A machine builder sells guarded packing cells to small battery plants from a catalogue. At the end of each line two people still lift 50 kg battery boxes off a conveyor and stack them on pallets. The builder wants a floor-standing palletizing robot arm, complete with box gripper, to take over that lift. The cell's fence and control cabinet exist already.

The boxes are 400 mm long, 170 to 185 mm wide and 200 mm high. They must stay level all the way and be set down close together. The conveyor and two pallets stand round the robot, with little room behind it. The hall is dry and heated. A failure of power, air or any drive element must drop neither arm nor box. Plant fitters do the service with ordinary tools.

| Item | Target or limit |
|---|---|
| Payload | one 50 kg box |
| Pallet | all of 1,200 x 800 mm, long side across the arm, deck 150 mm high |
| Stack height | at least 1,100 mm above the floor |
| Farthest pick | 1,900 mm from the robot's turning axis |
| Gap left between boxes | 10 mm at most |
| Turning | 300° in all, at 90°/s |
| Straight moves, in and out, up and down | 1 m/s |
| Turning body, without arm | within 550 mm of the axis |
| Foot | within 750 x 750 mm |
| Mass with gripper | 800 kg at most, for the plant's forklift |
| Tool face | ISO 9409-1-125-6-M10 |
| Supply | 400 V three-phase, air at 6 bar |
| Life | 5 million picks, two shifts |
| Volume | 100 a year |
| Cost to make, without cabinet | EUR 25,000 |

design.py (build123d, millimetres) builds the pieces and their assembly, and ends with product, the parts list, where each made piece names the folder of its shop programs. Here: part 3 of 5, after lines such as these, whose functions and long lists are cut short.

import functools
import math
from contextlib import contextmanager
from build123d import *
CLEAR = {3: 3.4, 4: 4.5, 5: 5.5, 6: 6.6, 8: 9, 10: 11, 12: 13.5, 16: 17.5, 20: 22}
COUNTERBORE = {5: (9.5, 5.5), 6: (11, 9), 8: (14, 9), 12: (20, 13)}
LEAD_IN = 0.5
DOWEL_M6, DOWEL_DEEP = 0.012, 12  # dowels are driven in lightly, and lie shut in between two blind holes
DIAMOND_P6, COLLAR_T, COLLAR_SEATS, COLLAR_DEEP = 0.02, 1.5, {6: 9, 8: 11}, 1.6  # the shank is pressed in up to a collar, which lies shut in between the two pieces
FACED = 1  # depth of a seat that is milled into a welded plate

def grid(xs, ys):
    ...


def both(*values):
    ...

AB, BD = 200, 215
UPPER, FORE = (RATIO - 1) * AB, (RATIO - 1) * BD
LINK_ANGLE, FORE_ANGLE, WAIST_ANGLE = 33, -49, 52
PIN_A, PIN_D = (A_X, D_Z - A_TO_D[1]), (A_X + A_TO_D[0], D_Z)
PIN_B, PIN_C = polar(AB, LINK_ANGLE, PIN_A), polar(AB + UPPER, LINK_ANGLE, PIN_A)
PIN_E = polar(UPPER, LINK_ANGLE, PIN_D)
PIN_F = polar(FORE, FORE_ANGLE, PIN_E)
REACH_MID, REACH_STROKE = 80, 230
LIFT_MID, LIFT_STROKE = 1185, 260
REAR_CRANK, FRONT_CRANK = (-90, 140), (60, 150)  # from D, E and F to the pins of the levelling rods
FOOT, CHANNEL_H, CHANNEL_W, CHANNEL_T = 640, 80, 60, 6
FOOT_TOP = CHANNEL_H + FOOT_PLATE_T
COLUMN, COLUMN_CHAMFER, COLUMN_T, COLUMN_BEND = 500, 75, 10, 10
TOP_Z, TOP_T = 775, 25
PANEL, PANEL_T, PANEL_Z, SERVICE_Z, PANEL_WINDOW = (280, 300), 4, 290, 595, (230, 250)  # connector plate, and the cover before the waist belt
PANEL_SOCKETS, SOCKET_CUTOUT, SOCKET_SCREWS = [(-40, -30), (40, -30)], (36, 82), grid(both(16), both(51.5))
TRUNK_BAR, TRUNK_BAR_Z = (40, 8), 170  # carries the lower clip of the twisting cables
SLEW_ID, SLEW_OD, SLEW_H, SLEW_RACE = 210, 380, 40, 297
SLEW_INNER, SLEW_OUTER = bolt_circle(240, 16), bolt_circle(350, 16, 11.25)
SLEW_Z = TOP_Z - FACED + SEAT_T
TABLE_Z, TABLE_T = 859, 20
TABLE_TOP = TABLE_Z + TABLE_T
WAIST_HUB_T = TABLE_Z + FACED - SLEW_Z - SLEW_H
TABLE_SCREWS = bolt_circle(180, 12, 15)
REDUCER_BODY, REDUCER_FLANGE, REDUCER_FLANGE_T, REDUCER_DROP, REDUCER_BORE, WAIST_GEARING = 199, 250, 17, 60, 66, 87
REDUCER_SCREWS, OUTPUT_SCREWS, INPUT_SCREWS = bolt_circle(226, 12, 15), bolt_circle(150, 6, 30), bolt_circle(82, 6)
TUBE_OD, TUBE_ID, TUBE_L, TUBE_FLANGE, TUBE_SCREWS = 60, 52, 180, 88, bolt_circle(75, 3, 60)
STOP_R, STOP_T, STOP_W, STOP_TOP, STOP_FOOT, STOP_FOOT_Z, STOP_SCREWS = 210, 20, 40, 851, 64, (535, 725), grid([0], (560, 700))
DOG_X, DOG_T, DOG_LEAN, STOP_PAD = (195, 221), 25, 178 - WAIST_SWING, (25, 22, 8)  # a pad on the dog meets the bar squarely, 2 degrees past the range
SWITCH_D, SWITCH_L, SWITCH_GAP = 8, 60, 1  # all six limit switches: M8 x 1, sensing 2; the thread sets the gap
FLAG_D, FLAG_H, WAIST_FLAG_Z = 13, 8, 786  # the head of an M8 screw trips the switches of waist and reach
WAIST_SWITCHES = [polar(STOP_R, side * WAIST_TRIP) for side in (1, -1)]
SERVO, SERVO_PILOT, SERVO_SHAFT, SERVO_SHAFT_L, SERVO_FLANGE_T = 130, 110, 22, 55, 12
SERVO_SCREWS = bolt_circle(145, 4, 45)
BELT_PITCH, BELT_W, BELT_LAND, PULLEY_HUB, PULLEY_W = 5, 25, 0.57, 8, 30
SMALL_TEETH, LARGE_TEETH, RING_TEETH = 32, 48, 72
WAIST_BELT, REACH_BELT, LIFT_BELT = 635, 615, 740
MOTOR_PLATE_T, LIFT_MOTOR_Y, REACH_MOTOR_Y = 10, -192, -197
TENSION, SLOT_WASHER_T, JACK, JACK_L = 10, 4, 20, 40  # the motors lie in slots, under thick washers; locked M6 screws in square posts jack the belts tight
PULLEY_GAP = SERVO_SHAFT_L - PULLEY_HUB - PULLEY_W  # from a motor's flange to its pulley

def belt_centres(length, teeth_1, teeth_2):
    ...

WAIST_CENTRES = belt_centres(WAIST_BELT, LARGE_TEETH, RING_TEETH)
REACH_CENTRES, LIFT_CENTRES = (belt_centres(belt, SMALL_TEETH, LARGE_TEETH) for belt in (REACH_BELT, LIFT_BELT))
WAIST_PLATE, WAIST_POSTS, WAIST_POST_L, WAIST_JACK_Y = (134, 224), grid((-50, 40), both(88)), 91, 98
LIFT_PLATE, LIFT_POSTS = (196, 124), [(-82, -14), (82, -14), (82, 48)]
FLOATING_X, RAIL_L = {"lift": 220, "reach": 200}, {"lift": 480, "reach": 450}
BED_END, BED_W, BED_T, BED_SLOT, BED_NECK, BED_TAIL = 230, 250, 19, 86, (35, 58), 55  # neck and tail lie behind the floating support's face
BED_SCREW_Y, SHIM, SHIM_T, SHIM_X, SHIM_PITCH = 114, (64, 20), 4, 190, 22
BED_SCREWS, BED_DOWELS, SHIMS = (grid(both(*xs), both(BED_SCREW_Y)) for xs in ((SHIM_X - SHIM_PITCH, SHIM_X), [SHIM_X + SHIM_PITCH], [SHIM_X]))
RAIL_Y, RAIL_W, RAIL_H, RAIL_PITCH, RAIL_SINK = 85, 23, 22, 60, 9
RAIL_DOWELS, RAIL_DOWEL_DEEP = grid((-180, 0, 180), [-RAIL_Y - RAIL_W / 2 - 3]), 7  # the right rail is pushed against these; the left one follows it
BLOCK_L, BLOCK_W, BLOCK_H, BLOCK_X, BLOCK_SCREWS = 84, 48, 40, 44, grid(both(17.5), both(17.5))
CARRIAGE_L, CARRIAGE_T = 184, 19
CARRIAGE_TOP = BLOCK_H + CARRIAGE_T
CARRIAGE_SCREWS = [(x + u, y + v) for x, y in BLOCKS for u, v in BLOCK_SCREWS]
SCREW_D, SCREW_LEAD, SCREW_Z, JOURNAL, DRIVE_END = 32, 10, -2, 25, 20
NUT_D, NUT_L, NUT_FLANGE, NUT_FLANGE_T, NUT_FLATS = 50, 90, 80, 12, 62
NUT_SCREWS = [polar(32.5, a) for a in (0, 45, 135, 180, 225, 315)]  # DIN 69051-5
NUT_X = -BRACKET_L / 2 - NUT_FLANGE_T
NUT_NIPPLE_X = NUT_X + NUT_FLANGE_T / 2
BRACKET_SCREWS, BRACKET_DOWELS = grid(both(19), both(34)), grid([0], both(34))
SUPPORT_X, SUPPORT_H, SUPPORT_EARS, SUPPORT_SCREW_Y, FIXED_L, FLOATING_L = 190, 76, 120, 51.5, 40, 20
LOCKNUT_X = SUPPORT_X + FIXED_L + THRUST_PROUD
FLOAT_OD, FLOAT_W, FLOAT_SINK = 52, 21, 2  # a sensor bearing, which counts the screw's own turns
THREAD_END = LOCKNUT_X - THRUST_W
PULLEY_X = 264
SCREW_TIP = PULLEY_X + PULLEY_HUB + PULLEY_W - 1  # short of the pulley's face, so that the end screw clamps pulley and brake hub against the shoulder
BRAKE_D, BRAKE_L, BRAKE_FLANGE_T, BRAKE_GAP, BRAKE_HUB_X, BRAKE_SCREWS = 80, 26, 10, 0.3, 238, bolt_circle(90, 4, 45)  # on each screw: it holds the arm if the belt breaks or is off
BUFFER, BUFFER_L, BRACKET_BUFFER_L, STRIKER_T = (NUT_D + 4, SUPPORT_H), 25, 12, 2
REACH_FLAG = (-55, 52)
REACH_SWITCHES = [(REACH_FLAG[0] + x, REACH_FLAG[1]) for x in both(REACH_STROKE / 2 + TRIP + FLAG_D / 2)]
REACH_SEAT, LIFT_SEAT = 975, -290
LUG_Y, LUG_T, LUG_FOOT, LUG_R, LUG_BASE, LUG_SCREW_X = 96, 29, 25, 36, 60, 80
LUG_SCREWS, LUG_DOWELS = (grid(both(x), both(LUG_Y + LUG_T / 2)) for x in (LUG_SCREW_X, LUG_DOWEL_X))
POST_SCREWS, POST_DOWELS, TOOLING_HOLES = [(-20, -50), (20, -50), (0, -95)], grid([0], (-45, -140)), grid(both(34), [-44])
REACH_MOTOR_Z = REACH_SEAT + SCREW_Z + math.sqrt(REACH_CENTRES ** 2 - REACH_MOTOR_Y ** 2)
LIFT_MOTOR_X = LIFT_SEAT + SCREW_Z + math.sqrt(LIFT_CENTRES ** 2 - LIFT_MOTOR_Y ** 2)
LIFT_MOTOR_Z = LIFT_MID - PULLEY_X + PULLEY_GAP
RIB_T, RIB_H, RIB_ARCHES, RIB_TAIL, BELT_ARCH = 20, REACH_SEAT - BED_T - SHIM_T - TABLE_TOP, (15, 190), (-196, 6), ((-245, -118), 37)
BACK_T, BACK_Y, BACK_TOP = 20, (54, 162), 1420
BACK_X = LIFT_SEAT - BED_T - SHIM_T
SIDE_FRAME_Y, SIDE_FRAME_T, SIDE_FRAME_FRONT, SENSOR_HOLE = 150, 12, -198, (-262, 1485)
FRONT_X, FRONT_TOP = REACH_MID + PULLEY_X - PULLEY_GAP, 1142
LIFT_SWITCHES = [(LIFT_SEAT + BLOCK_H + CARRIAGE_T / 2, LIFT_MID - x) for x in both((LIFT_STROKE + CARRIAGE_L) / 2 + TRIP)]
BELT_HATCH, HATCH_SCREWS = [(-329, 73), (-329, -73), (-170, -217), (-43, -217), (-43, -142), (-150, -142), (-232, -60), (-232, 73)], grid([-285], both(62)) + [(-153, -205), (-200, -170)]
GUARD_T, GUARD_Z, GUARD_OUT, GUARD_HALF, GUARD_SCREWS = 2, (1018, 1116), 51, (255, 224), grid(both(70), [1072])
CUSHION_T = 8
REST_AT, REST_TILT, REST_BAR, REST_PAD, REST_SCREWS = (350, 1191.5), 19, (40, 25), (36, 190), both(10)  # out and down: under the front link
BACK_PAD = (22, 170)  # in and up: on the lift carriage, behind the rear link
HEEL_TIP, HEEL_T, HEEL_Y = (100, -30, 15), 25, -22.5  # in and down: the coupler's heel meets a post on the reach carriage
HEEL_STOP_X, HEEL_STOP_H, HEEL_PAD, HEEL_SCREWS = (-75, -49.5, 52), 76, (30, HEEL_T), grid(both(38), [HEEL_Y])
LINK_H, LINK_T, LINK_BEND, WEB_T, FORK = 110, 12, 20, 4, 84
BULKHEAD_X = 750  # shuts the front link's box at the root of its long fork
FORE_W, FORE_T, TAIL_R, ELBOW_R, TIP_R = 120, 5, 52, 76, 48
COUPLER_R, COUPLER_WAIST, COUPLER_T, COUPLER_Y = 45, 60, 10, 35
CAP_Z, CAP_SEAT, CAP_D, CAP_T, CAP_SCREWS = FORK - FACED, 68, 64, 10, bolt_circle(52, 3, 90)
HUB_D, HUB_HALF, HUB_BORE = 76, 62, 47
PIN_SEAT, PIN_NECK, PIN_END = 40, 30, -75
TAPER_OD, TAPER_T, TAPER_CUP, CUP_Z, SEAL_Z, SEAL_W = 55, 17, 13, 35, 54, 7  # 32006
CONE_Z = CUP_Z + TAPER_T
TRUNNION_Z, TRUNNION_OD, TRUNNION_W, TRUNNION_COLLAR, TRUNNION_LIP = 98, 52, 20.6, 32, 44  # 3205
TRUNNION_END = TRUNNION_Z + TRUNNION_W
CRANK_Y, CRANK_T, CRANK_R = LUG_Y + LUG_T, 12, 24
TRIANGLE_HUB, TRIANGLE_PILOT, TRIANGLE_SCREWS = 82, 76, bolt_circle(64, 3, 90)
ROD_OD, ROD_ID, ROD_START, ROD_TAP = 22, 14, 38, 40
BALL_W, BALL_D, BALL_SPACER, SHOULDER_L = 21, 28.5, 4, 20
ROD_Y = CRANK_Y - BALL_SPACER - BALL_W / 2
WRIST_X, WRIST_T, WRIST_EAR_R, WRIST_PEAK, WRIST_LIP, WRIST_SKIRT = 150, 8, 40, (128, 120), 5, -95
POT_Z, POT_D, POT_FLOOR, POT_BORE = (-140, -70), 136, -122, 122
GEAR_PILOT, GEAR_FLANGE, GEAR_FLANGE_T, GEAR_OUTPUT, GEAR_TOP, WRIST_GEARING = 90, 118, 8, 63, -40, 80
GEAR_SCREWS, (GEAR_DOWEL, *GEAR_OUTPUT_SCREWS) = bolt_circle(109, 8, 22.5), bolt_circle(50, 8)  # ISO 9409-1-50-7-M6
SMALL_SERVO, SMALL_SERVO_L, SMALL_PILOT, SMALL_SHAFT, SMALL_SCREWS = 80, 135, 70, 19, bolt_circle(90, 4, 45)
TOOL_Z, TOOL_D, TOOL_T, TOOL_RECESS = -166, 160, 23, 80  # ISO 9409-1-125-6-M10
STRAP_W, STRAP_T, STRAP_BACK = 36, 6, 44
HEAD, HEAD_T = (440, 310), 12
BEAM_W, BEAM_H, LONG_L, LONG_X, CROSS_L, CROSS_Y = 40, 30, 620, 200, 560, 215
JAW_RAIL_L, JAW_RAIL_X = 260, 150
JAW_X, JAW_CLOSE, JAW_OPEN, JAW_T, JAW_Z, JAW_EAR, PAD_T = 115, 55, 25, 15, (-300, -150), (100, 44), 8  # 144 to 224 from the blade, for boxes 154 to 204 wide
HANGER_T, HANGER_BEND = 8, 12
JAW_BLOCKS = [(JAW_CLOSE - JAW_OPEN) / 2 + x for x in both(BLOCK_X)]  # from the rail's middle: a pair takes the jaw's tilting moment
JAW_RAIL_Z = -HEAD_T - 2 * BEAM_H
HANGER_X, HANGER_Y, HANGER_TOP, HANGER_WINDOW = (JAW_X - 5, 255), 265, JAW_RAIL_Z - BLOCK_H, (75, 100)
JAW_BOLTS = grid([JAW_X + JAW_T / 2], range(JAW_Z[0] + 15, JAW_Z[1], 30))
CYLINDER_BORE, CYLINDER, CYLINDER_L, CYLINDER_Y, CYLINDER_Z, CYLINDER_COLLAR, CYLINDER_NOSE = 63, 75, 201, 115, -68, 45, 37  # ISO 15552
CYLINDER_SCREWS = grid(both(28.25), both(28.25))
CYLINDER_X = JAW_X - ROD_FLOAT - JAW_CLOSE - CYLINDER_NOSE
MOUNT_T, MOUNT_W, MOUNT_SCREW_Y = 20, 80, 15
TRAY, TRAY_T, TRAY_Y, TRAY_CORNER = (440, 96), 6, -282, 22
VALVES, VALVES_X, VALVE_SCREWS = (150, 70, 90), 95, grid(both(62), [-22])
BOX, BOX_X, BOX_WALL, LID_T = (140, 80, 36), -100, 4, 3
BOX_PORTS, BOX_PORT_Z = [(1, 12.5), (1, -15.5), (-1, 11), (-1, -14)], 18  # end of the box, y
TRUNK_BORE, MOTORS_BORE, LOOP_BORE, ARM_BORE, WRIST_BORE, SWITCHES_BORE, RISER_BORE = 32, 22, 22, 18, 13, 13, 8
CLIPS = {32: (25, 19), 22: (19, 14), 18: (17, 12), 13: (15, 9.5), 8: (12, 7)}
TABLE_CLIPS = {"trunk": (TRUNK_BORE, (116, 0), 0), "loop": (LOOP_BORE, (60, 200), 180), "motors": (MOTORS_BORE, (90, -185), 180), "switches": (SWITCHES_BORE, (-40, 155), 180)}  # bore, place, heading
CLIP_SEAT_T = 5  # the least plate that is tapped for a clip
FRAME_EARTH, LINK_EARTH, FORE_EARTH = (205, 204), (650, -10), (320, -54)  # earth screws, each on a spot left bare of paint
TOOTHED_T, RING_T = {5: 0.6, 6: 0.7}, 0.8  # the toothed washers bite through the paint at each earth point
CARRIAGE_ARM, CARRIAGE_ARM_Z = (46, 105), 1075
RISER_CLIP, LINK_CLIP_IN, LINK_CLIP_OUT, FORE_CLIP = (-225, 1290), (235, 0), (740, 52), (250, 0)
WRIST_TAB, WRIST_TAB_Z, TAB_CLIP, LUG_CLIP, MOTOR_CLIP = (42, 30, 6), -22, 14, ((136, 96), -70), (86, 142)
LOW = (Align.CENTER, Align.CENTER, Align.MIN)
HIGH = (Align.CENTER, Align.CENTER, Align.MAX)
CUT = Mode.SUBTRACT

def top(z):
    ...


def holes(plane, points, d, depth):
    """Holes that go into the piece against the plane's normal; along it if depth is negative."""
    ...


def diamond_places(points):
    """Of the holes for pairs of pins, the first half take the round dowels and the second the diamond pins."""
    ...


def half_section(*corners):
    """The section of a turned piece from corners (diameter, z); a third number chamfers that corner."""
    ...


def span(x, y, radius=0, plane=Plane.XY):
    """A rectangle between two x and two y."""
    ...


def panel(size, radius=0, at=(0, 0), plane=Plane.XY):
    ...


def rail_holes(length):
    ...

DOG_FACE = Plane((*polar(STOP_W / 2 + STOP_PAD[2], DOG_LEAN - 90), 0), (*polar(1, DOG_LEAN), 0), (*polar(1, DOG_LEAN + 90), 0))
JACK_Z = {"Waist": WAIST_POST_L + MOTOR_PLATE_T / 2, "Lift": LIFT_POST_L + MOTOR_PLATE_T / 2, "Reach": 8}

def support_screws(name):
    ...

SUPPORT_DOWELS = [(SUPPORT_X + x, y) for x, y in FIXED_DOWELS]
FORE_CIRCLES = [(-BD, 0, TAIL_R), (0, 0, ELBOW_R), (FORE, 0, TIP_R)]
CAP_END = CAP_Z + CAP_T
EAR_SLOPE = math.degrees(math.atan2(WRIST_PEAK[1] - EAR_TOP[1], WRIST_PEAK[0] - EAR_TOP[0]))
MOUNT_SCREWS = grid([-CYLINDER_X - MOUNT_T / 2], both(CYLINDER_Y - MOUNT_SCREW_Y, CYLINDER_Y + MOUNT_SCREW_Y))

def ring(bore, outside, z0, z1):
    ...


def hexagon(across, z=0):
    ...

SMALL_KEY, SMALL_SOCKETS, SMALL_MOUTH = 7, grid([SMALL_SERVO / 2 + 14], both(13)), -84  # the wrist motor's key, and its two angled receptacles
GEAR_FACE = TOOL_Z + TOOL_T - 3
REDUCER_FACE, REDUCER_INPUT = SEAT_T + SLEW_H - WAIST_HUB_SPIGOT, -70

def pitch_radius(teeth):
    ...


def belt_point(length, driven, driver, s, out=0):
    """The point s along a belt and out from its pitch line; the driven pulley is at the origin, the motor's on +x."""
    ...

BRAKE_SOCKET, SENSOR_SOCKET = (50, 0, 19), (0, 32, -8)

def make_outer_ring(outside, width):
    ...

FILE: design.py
def make_sensor_ring():
    """The floating bearing's outer ring, with its sensor head and socket."""
    with BuildPart() as outer:
        add(make_outer_ring(FLOAT_OD, FLOAT_W))
        extrude(span(both(6), (FLOAT_OD / 2 - 4, SENSOR_SOCKET[1] + 5), 2), 2.5)
        with Locations(SENSOR_SOCKET):
            Cylinder(4, -SENSOR_SOCKET[2], align=LOW)
    return outer.part


def make_taper_cup():
    with BuildPart() as cup:
        revolve(half_section((44.1, CUP_Z), (TAPER_OD, CUP_Z, 1), (TAPER_OD, CUP_Z + TAPER_CUP), (51.6, CUP_Z + TAPER_CUP)))
    return cup.part


def make_taper_cone():
    """The inner ring, and the space that its caged rollers sweep as they run round it."""
    with BuildPart() as cone:
        revolve(half_section((PIN_NECK, CUP_Z), (35.5, CUP_Z), (35.5, CUP_Z + 2), (45.2, CUP_Z + 2), (51.5, CUP_Z + TAPER_CUP), (43, CONE_Z - 3), (43, CONE_Z), (PIN_NECK, CONE_Z, 1)))
    return cone.part


def make_lip_seal():
    with BuildPart() as seal:
        revolve(half_section((PIN_SEAT, SEAL_Z + 1), (43, SEAL_Z + 1), (44, SEAL_Z + 5), (52, SEAL_Z + 5), (52, SEAL_Z), (TAPER_OD, SEAL_Z), (TAPER_OD, SEAL_Z + SEAL_W), (42, SEAL_Z + SEAL_W)))
    return seal.part


def make_rod_end():
    """M16 male rod end: the bore runs along y, the stud along z."""
    with BuildPart() as eye:
        Cylinder(21, 15, rotation=(90, 0, 0))
        with Locations((0, 0, 17)):
            Cylinder(8, 49, align=LOW)
        Sphere(BALL_D / 2 + 0.05, rotation=(90, 0, 0), mode=CUT)
    return eye.part


def make_rod_ball():
    with BuildPart() as ball:
        Sphere(BALL_D / 2, rotation=(90, 0, 0))
        Box(2 * BALL_D, BALL_W, 2 * BALL_D, mode=Mode.INTERSECT)
        Cylinder(8, 2 * BALL_D, rotation=(90, 0, 0), mode=CUT)
    return ball.part


def make_limit_switch():
    """Its sensing face lies on z = 0."""
    with BuildPart() as switch:
        revolve(half_section((0, -SWITCH_L), (SWITCH_D, -SWITCH_L, LEAD_IN), (SWITCH_D, 0, LEAD_IN), (0, 0)))
    return switch.part


def make_clip(bore):
    """Rubber-lined P-clip; the bundle runs along x."""
    reach, height = CLIPS[bore]
    with BuildPart() as clip:
        extrude(span(both(6), (0, reach + 6)), 2)
        with Locations(Plane.YZ), Locations((0, height + 0.2)):
            Cylinder(height - 0.4, 12)
            Cylinder(bore / 2, 12, mode=CUT)
        holes(top(2), [(0, reach)], 5.3, 2)
    return clip.part


def make_bulkhead_socket():
    """Heavy-duty bulkhead housing, size 16B, with its insert."""
    with BuildPart() as socket:
        extrude(panel((45, 113), 4), 4)
        extrude(panel((43, 93), 4), 28)
        extrude(panel([v - 2 for v in SOCKET_CUTOUT], 3), -8)
        extrude(panel((34, 78), 2, plane=top(28)), -16, mode=CUT)
        holes(top(4), SOCKET_SCREWS, CLEAR[4], 4)
    return socket.part


def make_air_union():
    with BuildPart() as union:
        extrude(hexagon(19), 8)
        add(ring(0, 14, -20, 16))
        holes(top(16), [(0, 0)], 6, 36)
    return union.part


def make_gland(bore):
    with BuildPart() as gland:
        extrude(hexagon(15), 3.5)
        revolve(half_section((0, -6), (12, -6), (12, 5.5), (16, 5.5), (16, 20, 3), (0, 20)))
        holes(top(20), [(0, 0)], bore, 26)
    return gland.part


def make_tool_socket():
    with BuildPart() as socket:
        extrude(hexagon(15), 4)
        revolve(half_section((0, -6), (12, -6), (12, 14, LEAD_IN), (0, 14)))
    return socket.part


CYLINDER_PORTS = (-16.5, 16.5 - CYLINDER_L)
PISTON_Z = (-168, -128)  # drawn in
PORT_D, PORT_PITCH = 16.66, 1.337  # G3/8
REED_SEATS, REED_SCREW = [(19, sum(PISTON_Z) / 2), (8, sum(PISTON_Z) / 2 + JAW_CLOSE + JAW_OPEN)], (9, 0)  # shut on nothing, and open: y and z on the barrel's -x face
REED_NUTS, SENSOR_SLOT = [(y, z - REED_SCREW[0]) for y, z in REED_SEATS], 6.1


def make_cylinder():
    """The front face lies on z = 0, the ports face +y."""
    with BuildPart() as barrel:
        for z in (0, 33 - CYLINDER_L):
            extrude(panel((CYLINDER, CYLINDER), 6, plane=top(z)), -33)
        extrude(panel((CYLINDER - 3, CYLINDER - 3), 12), -CYLINDER_L)
        Cylinder(CYLINDER_COLLAR / 2, 27, align=LOW)
        holes(top(27), [(0, 0)], 20.1, 80)
        holes(top(PISTON_Z[0]), [(0, 0)], CYLINDER_BORE, PISTON_Z[0] - PISTON_Z[1] - JAW_CLOSE - JAW_OPEN)
        holes(top(0), CYLINDER_SCREWS, 8, 16)
        holes(top(-CYLINDER_L), CYLINDER_SCREWS, 8, -16)
        holes(Plane.XZ.offset(-CYLINDER / 2), grid([0], CYLINDER_PORTS), PORT_D, -10)
        holes(Plane.YZ.offset(-CYLINDER / 2), REED_NUTS, 3, -SENSOR_SLOT)  # nuts in the sensor slots
    return barrel.part


def make_piston_rod():
    with BuildPart() as rod:
        revolve(half_section((0, PISTON_Z[0]), (CYLINDER_BORE - 0.1, PISTON_Z[0]), (CYLINDER_BORE - 0.1, PISTON_Z[1]), (20, PISTON_Z[1]), (20, CYLINDER_NOSE), (16, CYLINDER_NOSE), (16, CYLINDER_NOSE + 32, 1), (0, CYLINDER_NOSE + 32)))
    return rod.part


ELBOW_MOUTH = (25, 0, 14)


def make_air_elbow():
    """Push-in elbow with a one-way throttle."""
    with BuildPart() as elbow:
        revolve(half_section((0, -8), (PORT_D, -8), (PORT_D, 0), (22, 0), (22, 22, 1), (8, 22), (8, 28), (0, 28)))
        with Locations(Plane.YZ), Locations(ELBOW_MOUTH[1:]):
            Cylinder(6, ELBOW_MOUTH[0], align=LOW)
    return elbow.part


VALVE_OUTLETS = [(-65, -83), (65, -83), (-47, -83), (67, -68)]  # close and open, for each cylinder
VALVE_INLET, VALVE_LEAD = (18, -8), (-36, -12)


def make_valve_block():
    """A 5/2 valve, a regulator and a pressure switch on one manifold; it hangs from z = 0."""
    with BuildPart() as block:
        extrude(panel(VALVES, 4), -VALVES[2])
        with Locations(Plane.XZ.offset(-VALVES[1] / 2)), Locations(*VALVE_OUTLETS):
            Cylinder(6, 10, align=HIGH)
        with Locations(Plane.YZ.offset(VALVES[0] / 2)), Locations((0, -50)):  # the regulator's knob
            Cylinder(12, 18, align=LOW)
        with Locations(VALVE_INLET, VALVE_LEAD):
            Cylinder(7, 4, align=LOW)
        holes(top(0), VALVE_SCREWS, 6, 12)
    return block.part


def make_reed_switch():
    with BuildPart() as switch:
        extrude(panel((28, 7), 1), 8)
        holes(top(8), [REED_SCREW], CLEAR[3], 8)
    return switch.part

# ================================================================ where each copy lies, in the order of assembly
PLACES, BODIES, JOINS, STEPS, HOLDS, ENDS = {}, {"pedestal": []}, [], [[]], {}, {}
X, Y, Z = Vector(1, 0, 0), Vector(0, 1, 0), Vector(0, 0, 1)
LEFT, RIGHT, FLIP, ENDWISE = Rot(-90, 0, 0), Rot(90, 0, 0), Rot(180, 0, 0), Location(Plane.YZ)  # turn z to +y, -y, -z, +x


def point(frame, *local):
    return (frame * Pos(*local)).position


def way(frame, local=Z):
    return point(frame, *local) - frame.position


def at(pin, y=0, angle=0):
    return Pos(pin[0], y, pin[1]) * Rot(0, -angle, 0)


def spin(angle):
    return Rot(0, 0, angle)


def copy(name, body, place):
    PLACES.setdefault(name, []).append(place)
    BODIES.setdefault(body, []).append(f"{name}-{len(PLACES[name])}")
    return BODIES[body][-1]


def step(names, source, travel, **more):
    STEPS[-1].append({"put": names, "from": source, "travel": travel, **more})
    return names


def fit(name, body, places, source=None, travel=120):
    """Puts copies of a piece in one step; they come along their own z unless told otherwise."""
    places = places if isinstance(places, list) else [places]
    return step([copy(name, body, p) for p in places], way(places[0]) if source is None else source, travel)


def fit_unit(parts, place, source=None, travel=120):
    """Puts the parts (piece, body[, own turn]) of one bought unit."""
    return step([copy(name, body, place * spin(sum(turn))) for name, body, *turn in parts], way(place) if source is None else source, travel)


def screws(size, length, body, frame, points, z=0, kind="Screw"):
    return fit(f"{kind} M{size}x{length}", body, [frame * Pos(x, y, z) for x, y in points], travel=length + 3)


def round_corner(first, then):
    """The last step's pieces come in by two straight moves."""
    put = STEPS[-1].pop()
    STEPS[-1].append({"put": put["put"], "path": [put["from"] * first, then]})


def join(how, these, those):
    JOINS.extend([a, b, how] for a in these for b in those)
    return these


@contextmanager
def built_aside(name, source, travel, **more):
    STEPS.append([])
    yield
    steps = STEPS.pop()
    STEPS[-1].append({"group": name, "steps": steps})
    step(["@" + name], source, travel, **more)


def clip(name, bore, body, place):
    [HOLDS[name]] = [{"by": c, "at": point(place, 0, 0, CLIPS[bore][1] + 0.2), "along": way(place, X)} for c in fit(f"Clip {bore}", body, place, travel=15)]
    screws(5, 8, body, place, [(0, CLIPS[bore][0])], 2, "Button screw")


def earth(name, body, place):
    """A screw of its own for a ring terminal and its toothed washer; the barrel points along x, bent up."""
    fit("Toothed washer M5", body, place, travel=15)
    [screw] = screws(5, 8, body, place, [(0, 0)], TOOTHED_T[5] + RING_T, "Button screw")
    ENDS[f"{name} earth"] = {"on": screw, "by": "ring M5", "at": point(place, 0, 0, TOOTHED_T[5]), "out": way(place, Vector(2, 0, 1).normalized()), "row": way(place)}


def dowels(size, body, frame, points, z, holder):
    return join("press", fit(f"Dowel {size}", body, [frame * Pos(x, y, z) for x, y in points], travel=35), holder)


def diamond_pins(size, body, frame, points, z, holder, partners):
    """z is the holder's face. Each turns its relief toward its partner, a round dowel or a spigot."""
    places = [frame * Pos(*p, z - COLLAR_DEEP) * spin(math.degrees(math.atan2(p[1] - q[1], p[0] - q[0]))) for p, q in zip(points, partners)]
    join("press", fit(f"Diamond pin {size}", body, places, travel=35), holder)


def dowel_pairs(body, frame, points, z, holder):
    """A round dowel and a diamond pin for each piece that stands on the holder's face at z."""
    mates = diamond_places(points)
    rounds = [p for p in points if p not in mates]
    dowels("8x20", body, frame, rounds, z + 1 - DOWEL_DEEP, holder)
    diamond_pins("8x20", body, frame, mates, z, holder, rounds)


def slot_washers(body, frame, points, z=0):
    fit("Slot washer", body, [frame * Pos(x, y, z) for x, y in points], travel=20)


def jack_screws(body, posts, tip):
    """posts: the middles of their tapped holes; each screw pushes along x."""
    for post in posts:
        back = post * Rot(0, -90, 0)
        with built_aside(f"jack {len(PLACES.get('Nut M6', [])) + 1}", way(back), 35):
            screws(6, JACK_L, body, back, [(0, 0)], JACK_L - tip, "Hex screw")
            fit("Nut M6", body, back * Pos(0, 0, JACK / 2), -way(back), 40)


def groove_angle(belt, motor, wanted):
    """The angle, near the wanted one, at which a tooth of the belt lies in the driven pulley or in the motor's."""
    centre, radius = (belt_centres(*belt) * motor, 0), pitch_radius(belt[1 + motor])
    teeth = [belt_point(*belt, (k + 0.5) * BELT_PITCH) for k in range(belt[0] // BELT_PITCH)]
    x, y = min(teeth, key=lambda p: abs(math.dist(p, centre) - radius))
    angle, pitch = math.degrees(math.atan2(y, x - centre[0])), 360 / belt[1 + motor]
    return angle + round((wanted - angle) / pitch) * pitch


def keyed_pulley(name, body, place, shaft):
    fit("Key", body, place * Pos(shaft / 2, 0, 0), way(place, X), 10)
    pulley = fit(name, body, place, travel=60)
    fit("Set screw", body, place * Pos(shaft / 2 + 8.5, 0, PULLEY_HUB / 2) * ENDWISE, travel=10)
    return pulley[0]


def lay_belt(name, body, place):
    STEPS[-1].append({"put": [copy(name, body, place * Pos(0, 0, PULLEY_HUB + PULLEY_W / 2))], "in_place": "wound"})


PEDESTAL = spin(WAIST_ANGLE)
HATCH, SERVICE = (PEDESTAL * Pos(COLUMN / 2, 0, z) * ENDWISE for z in (PANEL_Z, SERVICE_Z))
WAIST_MOTOR = PEDESTAL * Pos(WAIST_CENTRES, 0, TOP_Z - TOP_T - WAIST_POST_L - MOTOR_PLATE_T)
TABLE = Pos(0, 0, TABLE_TOP)
REACH, LIFT = Pos(REACH_MID, 0, REACH_SEAT), Pos(LIFT_SEAT, 0, LIFT_MID) * Rot(0, 90, 0)
REACH_AT, LIFT_AT = PIN_D[0] - REACH_MID, LIFT_MID - PIN_A[1]
REACH_MOTOR, LIFT_MOTOR = Pos(FRONT_X, REACH_MOTOR_Y, REACH_MOTOR_Z) * ENDWISE * spin(90), Pos(LIFT_MOTOR_X, LIFT_MOTOR_Y, LIFT_MOTOR_Z) * FLIP
JACKS = {"Waist": [PEDESTAL * Pos(WAIST_CENTRES - WAIST_PLATE[0] / 2 - JACK, y, TOP_Z - TOP_T) * FLIP for y in both(WAIST_JACK_Y)],
         "Lift": [TABLE * Pos(LIFT_MOTOR_X - LIFT_PLATE[0] / 2 - JACK, LIFT_MOTOR_Y)],
         "Reach": [Pos(FRONT_X, REACH_MOTOR_Y + SERVO / 2 + JACK, REACH_MOTOR_Z) * spin(180) * ENDWISE]}
JACK_HOLES = {name: [post * Pos(0, 0, JACK_Z[name]) for post in posts] for name, posts in JACKS.items()}
FRONT_LINK, REAR_LINK, COUPLER, FOREARM = at(PIN_D, 0, LINK_ANGLE), at(PIN_A, 0, LINK_ANGLE), at(PIN_B, 0, FORE_ANGLE), at(PIN_E, 0, FORE_ANGLE)
WRIST = at(PIN_F)
WRIST_AXIS = WRIST * Pos(WRIST_X, 0, 0)
GRIPPER = WRIST_AXIS * Pos(0, 0, TOOL_Z) * spin(WAIST_ANGLE)
VALVE_TRAY = GRIPPER * Pos(0, TRAY_Y, -HEAD_T)
JUNCTION = VALVE_TRAY * Pos(BOX_X, 0, TRAY_T)
LIMITS = {"waist": [PEDESTAL * Pos(*p, WAIST_FLAG_Z - SWITCH_GAP) for p in WAIST_SWITCHES],
          "lift": [at(p, BED_W / 2 + SWITCH_GAP) * RIGHT for p in LIFT_SWITCHES],
          "reach": [REACH * Pos(*p, BLOCK_H - FLAG_H - SWITCH_GAP) for p in REACH_SWITCHES]}
PULLEYS = {}


def lay_pedestal():
    """MAG-welded; the seat is milled after welding."""
    body, deck = "pedestal", PEDESTAL * Pos(0, 0, TOP_Z)
    channels = [fit("Foot channel", body, PEDESTAL * spin(a) * Pos(0, FOOT / 2 - CHANNEL_W, CHANNEL_H / 2))[0] for a in range(0, 360, 90)]
    JOINS.extend([a, b, "weld"] for a, b in zip(channels, channels[1:] + channels[:1]))
    foot = join("weld", fit("Foot plate", body, PEDESTAL * Pos(0, 0, CHANNEL_H)), channels)
    shells = fit("Hatch shell", body, PEDESTAL * Pos(0, 0, FOOT_TOP))
    shells = shells + join("weld", fit("Column shell", body, PEDESTAL * Pos(0, 0, FOOT_TOP) * spin(180), travel=700), shells)
    join("weld", shells, foot)
    bar = PEDESTAL * Pos(-CLIPS[TRUNK_BORE][1] - TRUNK_BAR[1], 0, TRUNK_BAR_Z) * ENDWISE
    join("weld", fit("Trunk bar", body, bar, Z, 700), shells)
    stop = PEDESTAL * Pos(-STOP_R - STOP_T / 2, 0, 0) * ENDWISE
    join("weld", fit("Stop seat", body, stop * Pos(0, 0, -STOP_T), Z, 300), shells[1:])
    with built_aside("top plate", Z, 200):
        plate = fit("Top plate", body, deck * Pos(0, 0, -TOP_T))
        join("weld", fit("Waist post", body, [deck * Pos(WAIST_CENTRES + x, y, -TOP_T) * FLIP for x, y in WAIST_POSTS]) + fit("Waist jack", body, JACKS["Waist"]), plate)
    join("weld", plate, shells)
    join("weld", fit("Neck", body, deck), plate)
    fit("Stop bar", body, stop, Z, 330)
    screws(16, 35, body, stop, STOP_SCREWS, STOP_T)
    clip("foot", TRUNK_BORE, body, bar * Pos(0, 0, TRUNK_BAR[1]) * spin(90))
    fit("Limit switch", body, LIMITS["waist"], -Z, 60)
    fit("Switch nut", body, [deck * Pos(*p, -TOP_T) * FLIP for p in WAIST_SWITCHES], travel=40)


def lay_waist():
    body, deck, belt = "pedestal", PEDESTAL * Pos(0, 0, TOP_Z - FACED), (WAIST_BELT, RING_TEETH, LARGE_TEETH)
    ring_turn, motor_turn = groove_angle(belt, 0, 0), groove_angle(belt, 1, 0)
    drive = deck * Pos(0, 0, REDUCER_INPUT - PULLEY_HUB - PULLEY_W)
    with built_aside("waist reducer", Z, 200):
        fit_unit([("Reducer case", body), ("Reducer output", "turret", -WAIST_ANGLE), ("Reducer input", "waist input", ring_turn)], deck)
        fit("Ring pulley", "waist input", drive * spin(ring_turn), -Z)
        screws(5, 40, "waist input", drive * spin(ring_turn) * FLIP, INPUT_SCREWS, -PULLEY_HUB)
    screws(10, 30, body, deck, REDUCER_SCREWS, REDUCER_FLANGE_T - 10)
    with built_aside("waist motor", -Z, 800):
        fit("Waist motor plate", body, WAIST_MOTOR)
        fit_unit([("Servo 2 kW", body, 180), ("Servo 2 kW rotor", "waist rotor", motor_turn)], WAIST_MOTOR, -Z)
        screws(8, 20, body, WAIST_MOTOR * FLIP, SERVO_SCREWS, SERVO_FLANGE_T)
        PULLEYS["waist"] = [keyed_pulley("Waist motor pulley", "waist rotor", WAIST_MOTOR * Pos(0, 0, PULLEY_GAP) * spin(motor_turn), SERVO_SHAFT), "Ring pulley-1"]
    slot_washers(body, WAIST_MOTOR * FLIP, WAIST_POSTS)
    screws(8, 30, body, WAIST_MOTOR * FLIP, WAIST_POSTS, SLOT_WASHER_T)
    lay_belt("Waist belt", body, drive)
    jack_screws(body, JACK_HOLES["Waist"], JACK)
    slew, hub = PEDESTAL * Pos(0, 0, SLEW_Z), Pos(0, 0, SLEW_Z + SLEW_H)
    fit("Seat ring", body, deck)
    fit_unit([("Slewing outer ring", body), ("Slewing inner ring", "turret", -WAIST_ANGLE)], slew)
    fit("Grease nipple", body, slew * Pos(SLEW_OD / 2, 0, SLEW_H / 2) * ENDWISE, travel=60)
    fit("Waist hub", "turret", hub)
    screws(12, 50, "turret", hub, SLEW_INNER, WAIST_HUB_T - COUNTERBORE[12][1])
    screws(12, 50, "turret", hub, OUTPUT_SCREWS, WAIST_HUB_T - COUNTERBORE[12][1])
    screws(12, 65, body, slew, SLEW_OUTER, SLEW_H - COUNTERBORE[12][1])  # last, where the hub has centred the bearing
    fit("Cable tube", "turret", hub * Pos(0, 0, WAIST_HUB_T - 24), travel=220)
    screws(5, 16, "turret", hub, TUBE_SCREWS, WAIST_HUB_T - 18)


def lay_frame():
    """MAG-welded; the seat under the turntable is milled after welding, and the beds lie on shims."""
    body, under = "turret", Pos(0, 0, TABLE_Z) * FLIP
    with built_aside("frame", Z, 200):
        table = fit("Turntable", body, Pos(0, 0, TABLE_Z))
        ribs = join("weld", fit("Rib", body, [Pos(0, y + RIB_T / 2, TABLE_TOP) * RIGHT for y in both(BED_SCREW_Y)], Z), table)
        back = join("weld", fit("Back plate", body, [Pos(BACK_X - BACK_T, 0, 0) * ENDWISE, Pos(BACK_X, 0, 0) * spin(180) * ENDWISE], -X), table)
        JOINS.extend([plate, rib, "weld"] for plate, rib in zip(back, ribs[::-1]))
        front = join("weld", fit("Front plate", body, Pos(FRONT_X, 0, 0) * ENDWISE), table + ribs)
        for y, plate in zip((SIDE_FRAME_Y + SIDE_FRAME_T, -SIDE_FRAME_Y), back):
            side = Pos(0, y, 0) * RIGHT
            upright = join("weld", fit("Side frame", body, side, Z, 700), table + [plate])
            join("weld", fit("Tie bar", body, side, Z, 400), upright + front)
        posts = [TABLE * Pos(LIFT_MOTOR_X + x, LIFT_MOTOR_Y + y) for x, y in LIFT_POSTS]
        join("weld", fit("Lift post", body, posts) + fit("Lift jack", body, JACKS["Lift"]), table)
        join("weld", fit("Reach jack", body, JACKS["Reach"]), front)
        middle = under * Pos(0, 0, DOG_T / 2)
        dog = join("weld", fit("Stop dog", body, middle), table)
        for turn in (Pos(), FLIP):
            join("glue", fit("Stop pad", body, middle * turn * Location(DOG_FACE) * Pos(sum(DOG_X) / 2 - 1, 0, 0), travel=20), dog)
        flag = TABLE_Z - WAIST_FLAG_Z - FLAG_H
        with built_aside("waist flag", -Z, 30):
            screws(8, 60, body, under, [(STOP_R, 0)], flag)
            fit("Nut M8", body, under * Pos(STOP_R, 0, DOG_T), Z, 40)
    screws(12, 50, body, TABLE, TABLE_SCREWS)
    for name, (bore, place, heading) in TABLE_CLIPS.items():
        clip(name, bore, body, TABLE * Pos(*place) * spin(heading))
    earth("frame", body, TABLE * Pos(*FRAME_EARTH) * spin(180))
    clip("riser", RISER_BORE, body, at(RISER_CLIP, SIDE_FRAME_Y + SIDE_FRAME_T, -90) * LEFT)


def rail_screws(frame, length, body, blocks, block_x, covered, push):
    """The blocks are pushed aside for the screws that lie under them."""
    for under in (False, True):
        screws(6, 25, body, frame, [(x, 0) for x in rail_holes(length) if (abs(x - block_x) < covered) == under], RAIL_H - RAIL_SINK)
    STEPS[-1][-1]["aside"] = {block: way(frame, X) * push for block in blocks}


def lay_ball_screw(name, frame, position, shaft):
    body, moving, turning, along = "turret", f"{name} carriage", f"{name} screw", way(frame, X)
    axis, groove = frame * Pos(0, 0, SCREW_Z) * ENDWISE, -FLOATING_X[name] - FLOAT_SINK - FLOAT_W
    step([copy(f"{name.capitalize()} ball screw", turning, shaft), copy(f"{name.capitalize()} ball nut", moving, axis * Pos(0, 0, position))], along, 50)
    fit("Grease nipple", moving, frame * Pos(position + NUT_NIPPLE_X, 0, SCREW_Z + NUT_FLATS / 2), travel=20)
    bracket = fit("Nut bracket", moving, frame * Pos(position, 0, 0), along, 450)
    screws(8, 25, moving, axis * Pos(0, 0, position + NUT_X) * FLIP, NUT_SCREWS)
    ends = [("Fixed support", ["Bracket buffer"] * (name == "reach"), Pos(SUPPORT_X, 0, 0)), ("Floating support", ["Striker ring"], Pos(-FLOATING_X[name], 0, 0) * spin(180))]
    for piece, facings, place in ends:
        seat, out = frame * place * Pos(0, 0, SCREW_Z) * ENDWISE * FLIP, way(frame * place, X)
        faces = [fit(face, body, seat * Pos(0, 0, BUFFER_L), out, 160)[0] for face in facings]
        buffer = join("glue", fit("Stroke buffer", body, seat, out, 160), faces)
        join("glue", fit(piece, body, frame * place, out, 160), buffer)
    fit_unit([("Thrust bearing outer", body), ("Thrust bearing inner", turning)], axis * Pos(0, 0, THREAD_END))
    fit("Locknut", turning, axis * Pos(0, 0, LOCKNUT_X))
    fit("Long key", turning, shaft * Pos(DRIVE_END / 2, 0, BRAKE_HUB_X), way(shaft, X), 10)
    step([copy("Brake magnet", body, axis * Pos(0, 0, LOCKNUT_X) * spin(90 * (name == "lift"))), copy("Brake armature", turning, shaft * Pos(0, 0, LOCKNUT_X))], along, 100)
    screws(5, 20, body, axis, BRAKE_SCREWS, LOCKNUT_X + BRAKE_FLANGE_T)
    PULLEYS[name] = fit("Screw pulley", turning, shaft * Pos(0, 0, PULLEY_X), travel=60)[:]
    fit("End washer", turning, axis * Pos(0, 0, SCREW_TIP + 1))
    screws(8, 20, turning, axis, [(0, 0)], SCREW_TIP + 5, "Button screw")
    fit_unit([("Floating bearing outer", body), ("Floating bearing inner", turning)], axis * Pos(0, 0, groove), -along)
    STEPS[-1].append({"put": [copy("Circlip", turning, axis * Pos(0, 0, groove) * FLIP)], "in_place": "opened"})
    return bracket


def lay_slide(name, frame, position, belt, motor_y):
    """One slide module, built on the bench, then squared on its shims and doweled. Returns the frame of its belt."""
    body, moving, title = "turret", f"{name} carriage", name.capitalize()
    axis, slider = frame * Pos(0, 0, SCREW_Z) * ENDWISE, frame * Pos(position, 0, 0)
    lean, rail_x = math.degrees(math.acos(motor_y / belt_centres(*belt))), BED_END - RAIL_L[name] / 2
    with built_aside(f"{name} slide", way(frame), 700):
        bed = fit(f"{title} bed", body, frame)
        dowels("6x12", body, frame, RAIL_DOWELS, -RAIL_DOWEL_DEEP, bed)
        for y in both(RAIL_Y):
            blocks = [copy(f"{title} block", moving, slider * Pos(x, y, 0) * spin(180 * (x < 0))) for x in both(BLOCK_X)]
            step([copy(f"{title} rail", body, frame * Pos(rail_x, y, 0))] + blocks, way(frame), 60)
            rail_screws(frame * Pos(rail_x, y, 0), RAIL_L[name], body, blocks, position - rail_x, 104, -math.copysign(195, position))
        dowel_pairs(body, frame, SUPPORT_DOWELS, 0, bed)
        with built_aside(f"{name} ball screw", way(frame), 150):
            bracket = lay_ball_screw(name, frame, position, axis * spin(lean + groove_angle(belt, 0, 90 - lean)))
        screws(8, 45, body, frame, support_screws(name), SCREW_Z + SUPPORT_H / 2 - COUNTERBORE[8][1])
        dowel_pairs(moving, slider, BRACKET_DOWELS, BLOCK_H, bracket)
        if name == "reach":
            fit("Limit switch", body, LIMITS[name], -Z, 60)
            fit("Switch nut", body, [frame * Pos(*p) for p in REACH_SWITCHES], travel=50)
        with built_aside(moving, way(frame), 120):
            carriage = fit("Carriage", moving, slider * Pos(0, 0, BLOCK_H))
            dowel_pairs(moving, slider, LUG_DOWELS, CARRIAGE_TOP, carriage)
            if name == "reach":
                screws(8, 16, moving, slider * Pos(*REACH_FLAG, BLOCK_H) * FLIP, [(0, 0)])
            else:
                join("glue", fit("Back pad", moving, slider * Pos((BACK_PAD[0] - CARRIAGE_L) / 2, 0, CARRIAGE_TOP)), carriage)
        screws(6, 16, moving, slider, CARRIAGE_SCREWS, CARRIAGE_TOP - COUNTERBORE[6][1])
        screws(8, 20, moving, slider, BRACKET_SCREWS, CARRIAGE_TOP - COUNTERBORE[8][1])
        join("glue", fit("Bed shim", body, [frame * Pos(x, y, -BED_T) * FLIP for x, y in SHIMS], travel=20), bed)  # a drop of retaining compound keeps each in its place
    round_corner(38, Z * 700)
    screws(8, 30, body, frame, BED_SCREWS, -COUNTERBORE[8][1])
    round_corner(115, Z * 700)
    dowels("8x32", body, frame, BED_DOWELS, -32, bed)
    round_corner(115, Z * 700)
    return axis * Pos(0, 0, PULLEY_X) * spin(lean)


def lay_slides():
    body, belt, under = "turret", (LIFT_BELT, LARGE_TEETH, SMALL_TEETH), Pos(0, 0, TABLE_Z - GUARD_T)
    drive = lay_slide("lift", LIFT, LIFT_AT, belt, LIFT_MOTOR_Y)
    fit("Switch nut", body, [at(p, SIDE_FRAME_Y) * RIGHT for p in LIFT_SWITCHES], X, 60)
    fit("Limit switch", body, LIMITS["lift"], Y, 60)
    fit("Switch nut", body, [at(p, SIDE_FRAME_Y + SIDE_FRAME_T) * LEFT for p in LIFT_SWITCHES], travel=40)
    pulley = drive * Pos(LIFT_CENTRES, 0, 0) * spin(groove_angle(belt, 1, 0))
    plate = Pos(LIFT_MOTOR_X, LIFT_MOTOR_Y, LIFT_MOTOR_Z - MOTOR_PLATE_T)
    with built_aside("lift motor", -Y, 200):
        fit("Lift motor plate", body, plate)
        step([copy("Servo 3 kW", body, LIFT_MOTOR), copy("Servo 3 kW rotor", "lift rotor", pulley * Pos(0, 0, -PULLEY_GAP))], Z, 100)
        screws(8, 20, body, plate, SERVO_SCREWS, MOTOR_PLATE_T + SERVO_FLANGE_T)
        PULLEYS["lift"].insert(0, keyed_pulley("Motor pulley", "lift rotor", pulley, SERVO_SHAFT))
    slot_washers(body, plate, LIFT_POSTS, MOTOR_PLATE_T)
    screws(8, 30, body, plate, LIFT_POSTS, MOTOR_PLATE_T + SLOT_WASHER_T)
    lay_belt("Lift belt", body, drive)
    jack_screws(body, JACK_HOLES["Lift"], JACK)
    fit("Belt hatch", body, under, -X, 300)
    screws(6, 12, body, under * FLIP, [(x, -y) for x, y in HATCH_SCREWS], 0, "Button screw")
    round_corner(15, -X * 300)
    belt = (REACH_BELT, LARGE_TEETH, SMALL_TEETH)
    drive = lay_slide("reach", REACH, REACH_AT, belt, REACH_MOTOR_Y)
    deck = REACH * Pos(REACH_AT, 0, CARRIAGE_TOP)
    stop = fit("Heel stop", "reach carriage", deck * Pos(0, HEEL_Y, 0) * RIGHT, Z)
    screws(12, 40, "reach carriage", deck, HEEL_SCREWS, LUG_FOOT)
    join("glue", fit("Heel pad", "reach carriage", deck * Pos(HEEL_STOP_X[1], HEEL_Y, HEEL_STOP_H - 2 - HEEL_PAD[0] / 2) * Rot(0, 90, 0), Z), stop)
    pulley = drive * Pos(REACH_CENTRES, 0, 0) * spin(groove_angle(belt, 1, 0))
    step([copy("Servo 2 kW", body, REACH_MOTOR), copy("Servo 2 kW rotor", "reach rotor", pulley * Pos(0, 0, -PULLEY_GAP))], -X, 65)
    screws(8, 35, body, REACH_MOTOR * FLIP, SERVO_SCREWS, SERVO_FLANGE_T)
    round_corner(245, -Y * 300)
    slot_washers(body, REACH_MOTOR, SERVO_SCREWS, MOTOR_PLATE_T)
    fit("Nut M8", body, [REACH_MOTOR * Pos(x, y, MOTOR_PLATE_T + SLOT_WASHER_T) for x, y in SERVO_SCREWS])
    PULLEYS["reach"].insert(0, keyed_pulley("Motor pulley", "reach rotor", pulley, SERVO_SHAFT))
    lay_belt("Reach belt", body, drive)
    jack_screws(body, JACK_HOLES["Reach"], JACK)
    front = Pos(FRONT_X + MOTOR_PLATE_T, 0, 0)
    fit("Belt guard", body, front * RIGHT, X)
    screws(6, 12, body, front * ENDWISE, GUARD_SCREWS, GUARD_T, "Button screw")
    rest = at(REST_AT, 0, REST_TILT) * Pos(0, 0, -CUSHION_T)
    bar = fit("Rest bar", body, rest * Pos(0, 0, -REST_BAR[1] / 2) * RIGHT, Z)
    for side in (LEFT, RIGHT):
        screws(10, 30, body, rest * Pos(0, 0, -REST_BAR[1] / 2) * side, grid(REST_SCREWS, [0]), SIDE_FRAME_Y + SIDE_FRAME_T)
    join("glue", fit("Rest pad", body, rest), bar)


def weld_link(name, frame):
    """A link's box, MAG-welded; its pin seats are bored in line afterwards. Returns its four walls."""
    body = name.lower()
    bottom = fit(f"{name} bottom", body, frame * Pos(0, 0, -LINK_H / 2))
    sides = [fit(f"{name} side", body, frame * turn, way(frame * out))[0] for turn, out in ((Pos(), RIGHT), (FLIP, LEFT))]
    return join("weld", bottom + fit(f"{name} top", body, frame * Pos(0, 0, LINK_H / 2 - WEB_T)), sides) + sides


def fill_hub(hub, frame, body, fork):
    """Two taper roller bearings back to back, a spacer between them, a lip seal outside each; grease goes in between them."""
    fit("Grease nipple", body, PLACES["Pivot hub"][int(hub.split("-")[1]) - 1] * LEFT * Pos(0, 0, HUB_D / 2), travel=50)
    fit("Cone spacer", fork, frame * LEFT)
    for out in (LEFT, RIGHT):
        cup, _ = fit_unit([("Taper cup", body), ("Taper cone", fork)], frame * out, travel=40)
        join("press", [cup] + fit("Lip seal", body, frame * out, travel=20), [hub])


def pin_fork(frame, fork, pin_name="Pivot pin", sleeve_name="Pivot sleeve"):
    shafts = []
    for name, out, travel in ((pin_name, LEFT, 180), (sleeve_name, RIGHT, 45)):
        shafts += fit(name, fork, frame * out, travel=travel)
        screws(5, 16, fork, frame * out, CAP_SCREWS, CAP_END - COUNTERBORE[5][1])
    length, seat = (35, CAP_END) if sleeve_name == "Pivot sleeve" else (60, TRUNNION_END)
    screws(10, length, fork, frame * RIGHT, [(0, 0)], seat, "Button screw")
    return shafts


def trunnion_bearing(frame, holder, link, shaft):
    """Pressed on by its inner ring; the outer ring slides in its bore."""
    _, inner = fit_unit([("Trunnion bearing outer", holder), ("Trunnion bearing inner", link)], frame * Pos(0, 0, TRUNNION_Z), travel=50)
    join("press", [inner], [shaft])


def lay_lugs(name, pin, link, shafts):
    carriage = f"{name.lower()} carriage"
    for turn, shaft in zip((180, 0), shafts):
        side = at(pin, 0, -90 * (name == "Lift")) * spin(turn) * RIGHT
        trunnion_bearing(side, carriage, link, shaft)
        fit(f"{name} lug", carriage, side * Pos(0, 0, LUG_Y), travel=50)


def lay_arm():
    with built_aside("front link", Z, 600):
        walls = weld_link("Front link", FRONT_LINK)
        join("weld", fit("Front link bulkhead", "front link", FRONT_LINK * Pos(BULKHEAD_X, 0, (CLIP_SEAT_T - WEB_T) / 2) * ENDWISE, travel=320), walls)
        clip("link in", ARM_BORE, "front link", FRONT_LINK * Pos(*LINK_CLIP_IN, CLIP_SEAT_T - LINK_H / 2))
        clip("link out", ARM_BORE, "front link", FRONT_LINK * Pos(*LINK_CLIP_OUT, -LINK_H / 2) * FLIP)
        earth("link", "front link", FRONT_LINK * Pos(*LINK_EARTH, -LINK_H / 2) * spin(60) * FLIP)
        with built_aside("coupler", way(FRONT_LINK, -X), 200):
            ends = [COUPLER, COUPLER * Pos(BD, 0, 0)]
            plates = fit("Coupler plate", "coupler", COUPLER * Pos(0, -COUPLER_Y, 0) * RIGHT)
            hubs = fit("Pivot hub", "coupler", [end * RIGHT * spin(turn) for end, turn in zip(ends, both(45))], Y)  # their nipples face the gap between the links
            plates = plates + fit("Coupler plate", "coupler", COUPLER * Pos(0, COUPLER_Y, 0) * LEFT)
            join("weld", hubs, plates)
            join("weld", fit("Coupler heel", "coupler", ends[1] * Pos(0, HEEL_Y, 0) * RIGHT, way(COUPLER, X)), [hubs[1], plates[0]])
            for hub, end, fork in zip(hubs, ends, ("rear link", "front link")):
                fill_hub(hub, end, "coupler", fork)
        lay_lugs("Reach", PIN_D, "front link", pin_fork(FRONT_LINK, "front link", "Trunnion pin", "Trunnion sleeve"))
    screws(12, 40, "reach carriage", REACH * Pos(REACH_AT, 0, 0), LUG_SCREWS, CARRIAGE_TOP + LUG_FOOT)
    with built_aside("rear link", X, 600):
        weld_link("Rear link", REAR_LINK)
        axle = fit("Lift axle", "rear link", REAR_LINK * LEFT, travel=220)
        screws(5, 16, "rear link", REAR_LINK * LEFT, CAP_SCREWS, CAP_END - COUNTERBORE[5][1])
        lay_lugs("Lift", PIN_A, "rear link", axle * 2)
    round_corner(9.5, Z * 600)
    screws(12, 40, "lift carriage", LIFT * Pos(LIFT_AT, 0, 0), LUG_SCREWS, CARRIAGE_TOP + LUG_FOOT)
    round_corner(130, Z * 900)
    pin_fork(REAR_LINK * Pos(AB, 0, 0), "rear link")
    with built_aside("forearm", way(FRONT_LINK, X), 300):
        sides = fit("Forearm side", "forearm", FOREARM * Pos(0, FORE_T - FORE_W / 2, 0) * RIGHT)
        straps = fit("Forearm bottom", "forearm", FOREARM * RIGHT, Y) + fit("Forearm strap", "forearm", FOREARM * LEFT, Y)
        ends = [FOREARM * Pos(x, 0, 0) for x, _, _ in FORE_CIRCLES]
        hubs = fit("Pivot hub", "forearm", [end * LEFT for end in ends], travel=150)
        sides = sides + fit("Forearm side", "forearm", FOREARM * Pos(0, FORE_W / 2, 0) * RIGHT, Y)
        join("weld", straps + hubs, sides)
        for hub, end, fork in zip(hubs, ends, ("rear link", "front link", "wrist")):
            fill_hub(hub, end, "forearm", fork)
        clip("forearm", ARM_BORE, "forearm", FOREARM * at(FORE_CLIP, FORE_W / 2, 90) * LEFT)
        earth("forearm", "forearm", FOREARM * at(FORE_EARTH, FORE_W / 2, 180) * LEFT)
    pin_fork(REAR_LINK * Pos(AB + UPPER, 0, 0), "rear link")
    pin_fork(FRONT_LINK * Pos(UPPER, 0, 0), "front link", "Trunnion pin")

def lay_wrist():
    body, motor = "wrist", WRIST_AXIS * Pos(0, 0, GEAR_TOP)
    tab = WRIST_AXIS * Pos(FORK, WRIST_TAB[2] / 2, WRIST_TAB_Z) * RIGHT
    with built_aside("wrist", X, 300):
        shell = fit("Wrist shell", body, WRIST)
        for out in (LEFT, RIGHT):
            join("weld", fit("Wrist boss", body, WRIST * out, -way(out), 30), shell)
        join("weld", fit("Wrist pot", body, WRIST_AXIS, -Z), shell)
        strap = join("weld", fit("Wrist strap", body, WRIST * at(WRIST_PEAK, 0, EAR_SLOPE) * Pos(-STRAP_BACK, 0, 0)), shell)
        join("weld", fit("Wrist lug", body, WRIST * Pos(0, FORK + CRANK_T, 0) * RIGHT, Y), shell + strap)
        join("weld", fit("Wrist tab", body, tab, X), shell)
        fit_unit([("Gearbox case", body), ("Gearbox output", "gripper", WAIST_ANGLE), ("Gearbox input", "wrist rotor")], WRIST_AXIS, travel=320)
        screws(5, 16, body, WRIST_AXIS, GEAR_SCREWS, POT_FLOOR + GEAR_FLANGE_T)
        with built_aside("wrist motor", Z, 250):
            fit_unit([("Servo 750 W", body), ("Servo 750 W rotor", "wrist rotor")], motor * FLIP)
            fit("Key", "wrist rotor", motor * FLIP * Pos(SMALL_SHAFT / 2, 0, SMALL_KEY), X, 10)
        screws(6, 20, body, motor, SMALL_SCREWS, 8)
        with built_aside("tool flange", -Z, 120):  # its pin is pressed in on the bench, which spares the gearbox's bearing
            flange = fit("Tool flange", "gripper", GRIPPER)
            diamond_pins("6x12", "gripper", GRIPPER, [GEAR_DOWEL], GEAR_FACE - TOOL_Z, flange, [(0, 0)])
        screws(6, 16, "gripper", GRIPPER * FLIP, GEAR_OUTPUT_SCREWS, -6 - COUNTERBORE[6][1])
        clip("lug", WRIST_BORE, body, WRIST * at(LUG_CLIP[0], FORK + CRANK_T, LUG_CLIP[1]) * LEFT)
        clip("inner lug", WRIST_BORE, body, WRIST * at(MOTOR_CLIP, FORK, 180) * RIGHT)
        clip("tab", WRIST_BORE, body, tab * Pos(TAB_CLIP, 0, WRIST_TAB[2]) * spin(-90))
    pin_fork(WRIST, body)


def lay_rod(name, frame, length, ball_bodies):
    body, ends = name.lower(), [frame * Rot(0, 90, 0), frame * Pos(length, 0, 0) * Rot(0, -90, 0)]
    with built_aside(body, -Y, 60):
        fit(name, body, ends[0])
        for end, carrier, (nut, eye) in zip(ends, ball_bodies, (("Jam nut", "Rod end"), ("Left-hand jam nut", "Left-hand rod end"))):
            fit(nut, body, end * Pos(0, 0, ROD_START) * FLIP)
            fit_unit([(eye, body), (f"{eye} ball", carrier)], end, -way(end))


UPPER_ROD, FOREARM_ROD = at(PIN_D) * at(REAR_CRANK, ROD_Y, LINK_ANGLE), at(PIN_E) * at(FRONT_CRANK, ROD_Y, FORE_ANGLE)


def lay_levelling():
    outer = CRANK_Y + CRANK_T
    post, elbow = at(PIN_D, outer), at(PIN_E) * LEFT
    cranks = [("reach carriage", at(PIN_D) * at(REAR_CRANK, CRANK_Y)), ("triangle", at(PIN_E) * at(REAR_CRANK, CRANK_Y)), ("triangle", at(PIN_E) * at(FRONT_CRANK, CRANK_Y))]
    last = WRIST * at(FRONT_CRANK, FORK + CRANK_T) * LEFT
    fit("Ball spacer", "wrist", last)
    with built_aside("levelling linkage", Z, 500, turn={"at": point(post, -120, -CRANK_T, 0), "axis": Z, "angle": 2}):  # lowered behind the tie bar, then swung onto pin E
        plate = fit("Triangle", "triangle", at(PIN_E, outer) * RIGHT)
        join("weld", fit("Triangle hub", "triangle", elbow, -Y), plate)
        fit("Rod post", "reach carriage", post * RIGHT)
        for body, crank in cranks:
            fit("Ball spacer", body, crank * RIGHT)
        lay_rod("Upper rod", UPPER_ROD, UPPER, ("reach carriage", "triangle"))
        lay_rod("Forearm rod", FOREARM_ROD, FORE, ("triangle", "wrist"))
        for body, crank in cranks:
            fit("Shoulder screw", body, crank * RIGHT * Pos(0, 0, BALL_SPACER + BALL_W))
    fit("Shoulder screw", "wrist", last * Pos(0, 0, BALL_SPACER + BALL_W))
    trunnion_bearing(elbow, "triangle", "front link", "Trunnion pin-2")
    fit("End washer", "front link", elbow * Pos(0, 0, TRUNNION_END))
    screws(8, 16, "front link", elbow, [(0, 0)], TRUNNION_END + 4)
    fit("Triangle cap", "triangle", elbow)
    screws(5, 12, "triangle", elbow, TRIANGLE_SCREWS, outer + 4)
    dowels("10x20", "reach carriage", post * LEFT, [(x, -z) for x, z in POST_DOWELS], -CRANK_T - 10, ["Reach lug-1"])
    arm = Pos(PIN_D[0], outer, CARRIAGE_ARM_Z)
    fit("Cable arm", "reach carriage", arm * ENDWISE, Y)
    screws(8, 30, "reach carriage", post * LEFT, [(x, -z) for x, z in POST_SCREWS[:2]])
    screws(8, 30, "reach carriage", post * LEFT, [(x, -z) for x, z in POST_SCREWS[2:]], CLIP_SEAT_T)
    clip("carriage", ARM_BORE, "reach carriage", arm * Pos(0, TABLE_CLIPS["loop"][1][1] - outer, CLIP_SEAT_T) * spin(180))


JAW = GRIPPER * spin(180)
CYLINDERS = [JAW * Pos(CYLINDER_X, y, CYLINDER_Z) * ENDWISE * spin(180) for y in (CYLINDER_Y, -CYLINDER_Y)]
GLANDS = [JUNCTION * Pos(end * BOX[0] / 2, y, BOX_PORT_Z) * Rot(0, 90 * end, 0) for end, y in BOX_PORTS]
AIR_ELBOWS = [GRIPPER * Pos(-CYLINDER_X - z, y, CYLINDER_Z - CYLINDER / 2) * spin(heading) * FLIP for (y, z), heading in zip(grid(both(CYLINDER_Y), CYLINDER_PORTS), (-75, -90, -85, -80))]
REEDS = [CYLINDERS[0] * Location(Plane((1.5 - CYLINDER / 2, y, z), -Z, -X)) for y, z in REED_SEATS]
VALVE_BLOCK = VALVE_TRAY * Pos(VALVES_X, 0, 0)


def lay_jaw_guide(rail):
    """The blocks are pushed to the rail's ends for the screws that lie under them."""
    blocks = [copy("Jaw block", "jaw", rail * Pos(x, 0, 0) * spin(180 * (x < 0))) for x in JAW_BLOCKS]
    step([copy("Jaw rail", "gripper", rail)] + blocks, -Z, 60)
    inward, outward = (last - x for last, x in zip(both((JAW_RAIL_L - BLOCK_L) / 2), JAW_BLOCKS))
    row = grid(rail_holes(JAW_RAIL_L), [0])
    for points, pushes in ((row[:2], (outward, outward)), (row[2:3], (inward, outward)), (row[3:], (inward, inward))):
        screws(6, 25, "gripper", rail, points, RAIL_H - RAIL_SINK)
        STEPS[-1][-1]["aside"] = {block: way(rail, X) * push for block, push in zip(blocks, pushes)}


def lay_jaw():
    body = "gripper"
    for y, hanger in ((CROSS_Y, "Left hanger"), (-CROSS_Y, "Right hanger")):
        rail = JAW * Pos(JAW_RAIL_X, y, JAW_RAIL_Z) * FLIP
        lay_jaw_guide(rail)
        fit(hanger, "jaw", JAW * Pos(0, y, 0), -Z)
        screws(6, 14, "jaw", rail, [(block + u, v) for block in JAW_BLOCKS for u, v in BLOCK_SCREWS], BLOCK_H + HANGER_T, "Button screw")
    for k, cylinder in enumerate(CYLINDERS):
        with built_aside(f"cylinder {k + 1}", -Z, 300):
            step([copy("Cylinder", body, cylinder), copy("Piston rod", "jaw", cylinder * Pos(0, 0, JAW_CLOSE))], -Z, 110)
            fit("Cylinder bracket", body, cylinder * spin(180) * Pos(0, -CYLINDER_Z, 0), travel=140)
            screws(8, 35, body, cylinder, CYLINDER_SCREWS, MOUNT_T)
            for reed in REEDS * (k == 0):
                fit("Jaw switch", body, reed)
                screws(3, 12, body, reed, [REED_SCREW], 8)
    screws(8, 30, body, GRIPPER, MOUNT_SCREWS)
    fit("Air elbow", body, AIR_ELBOWS, travel=20)
    face = JAW * Pos(JAW_X, 0, 0) * ENDWISE
    plate = fit("Jaw", "jaw", face, travel=200)
    for side, out in ((1, LEFT), (-1, RIGHT)):
        screws(6, 20, "jaw", JAW * out, [(x, -side * z) for x, z in JAW_BOLTS], HANGER_Y, "Button screw")
    for nut in (0, 1):
        fit("Piston nut", "jaw", [face * Pos(y, CYLINDER_Z, JAW_T + 8 * nut) for y in both(CYLINDER_Y)], travel=30)
    join("glue", fit("Jaw pad", "jaw", face * Pos(0, 0, -PAD_T), -way(face), 40), plate)
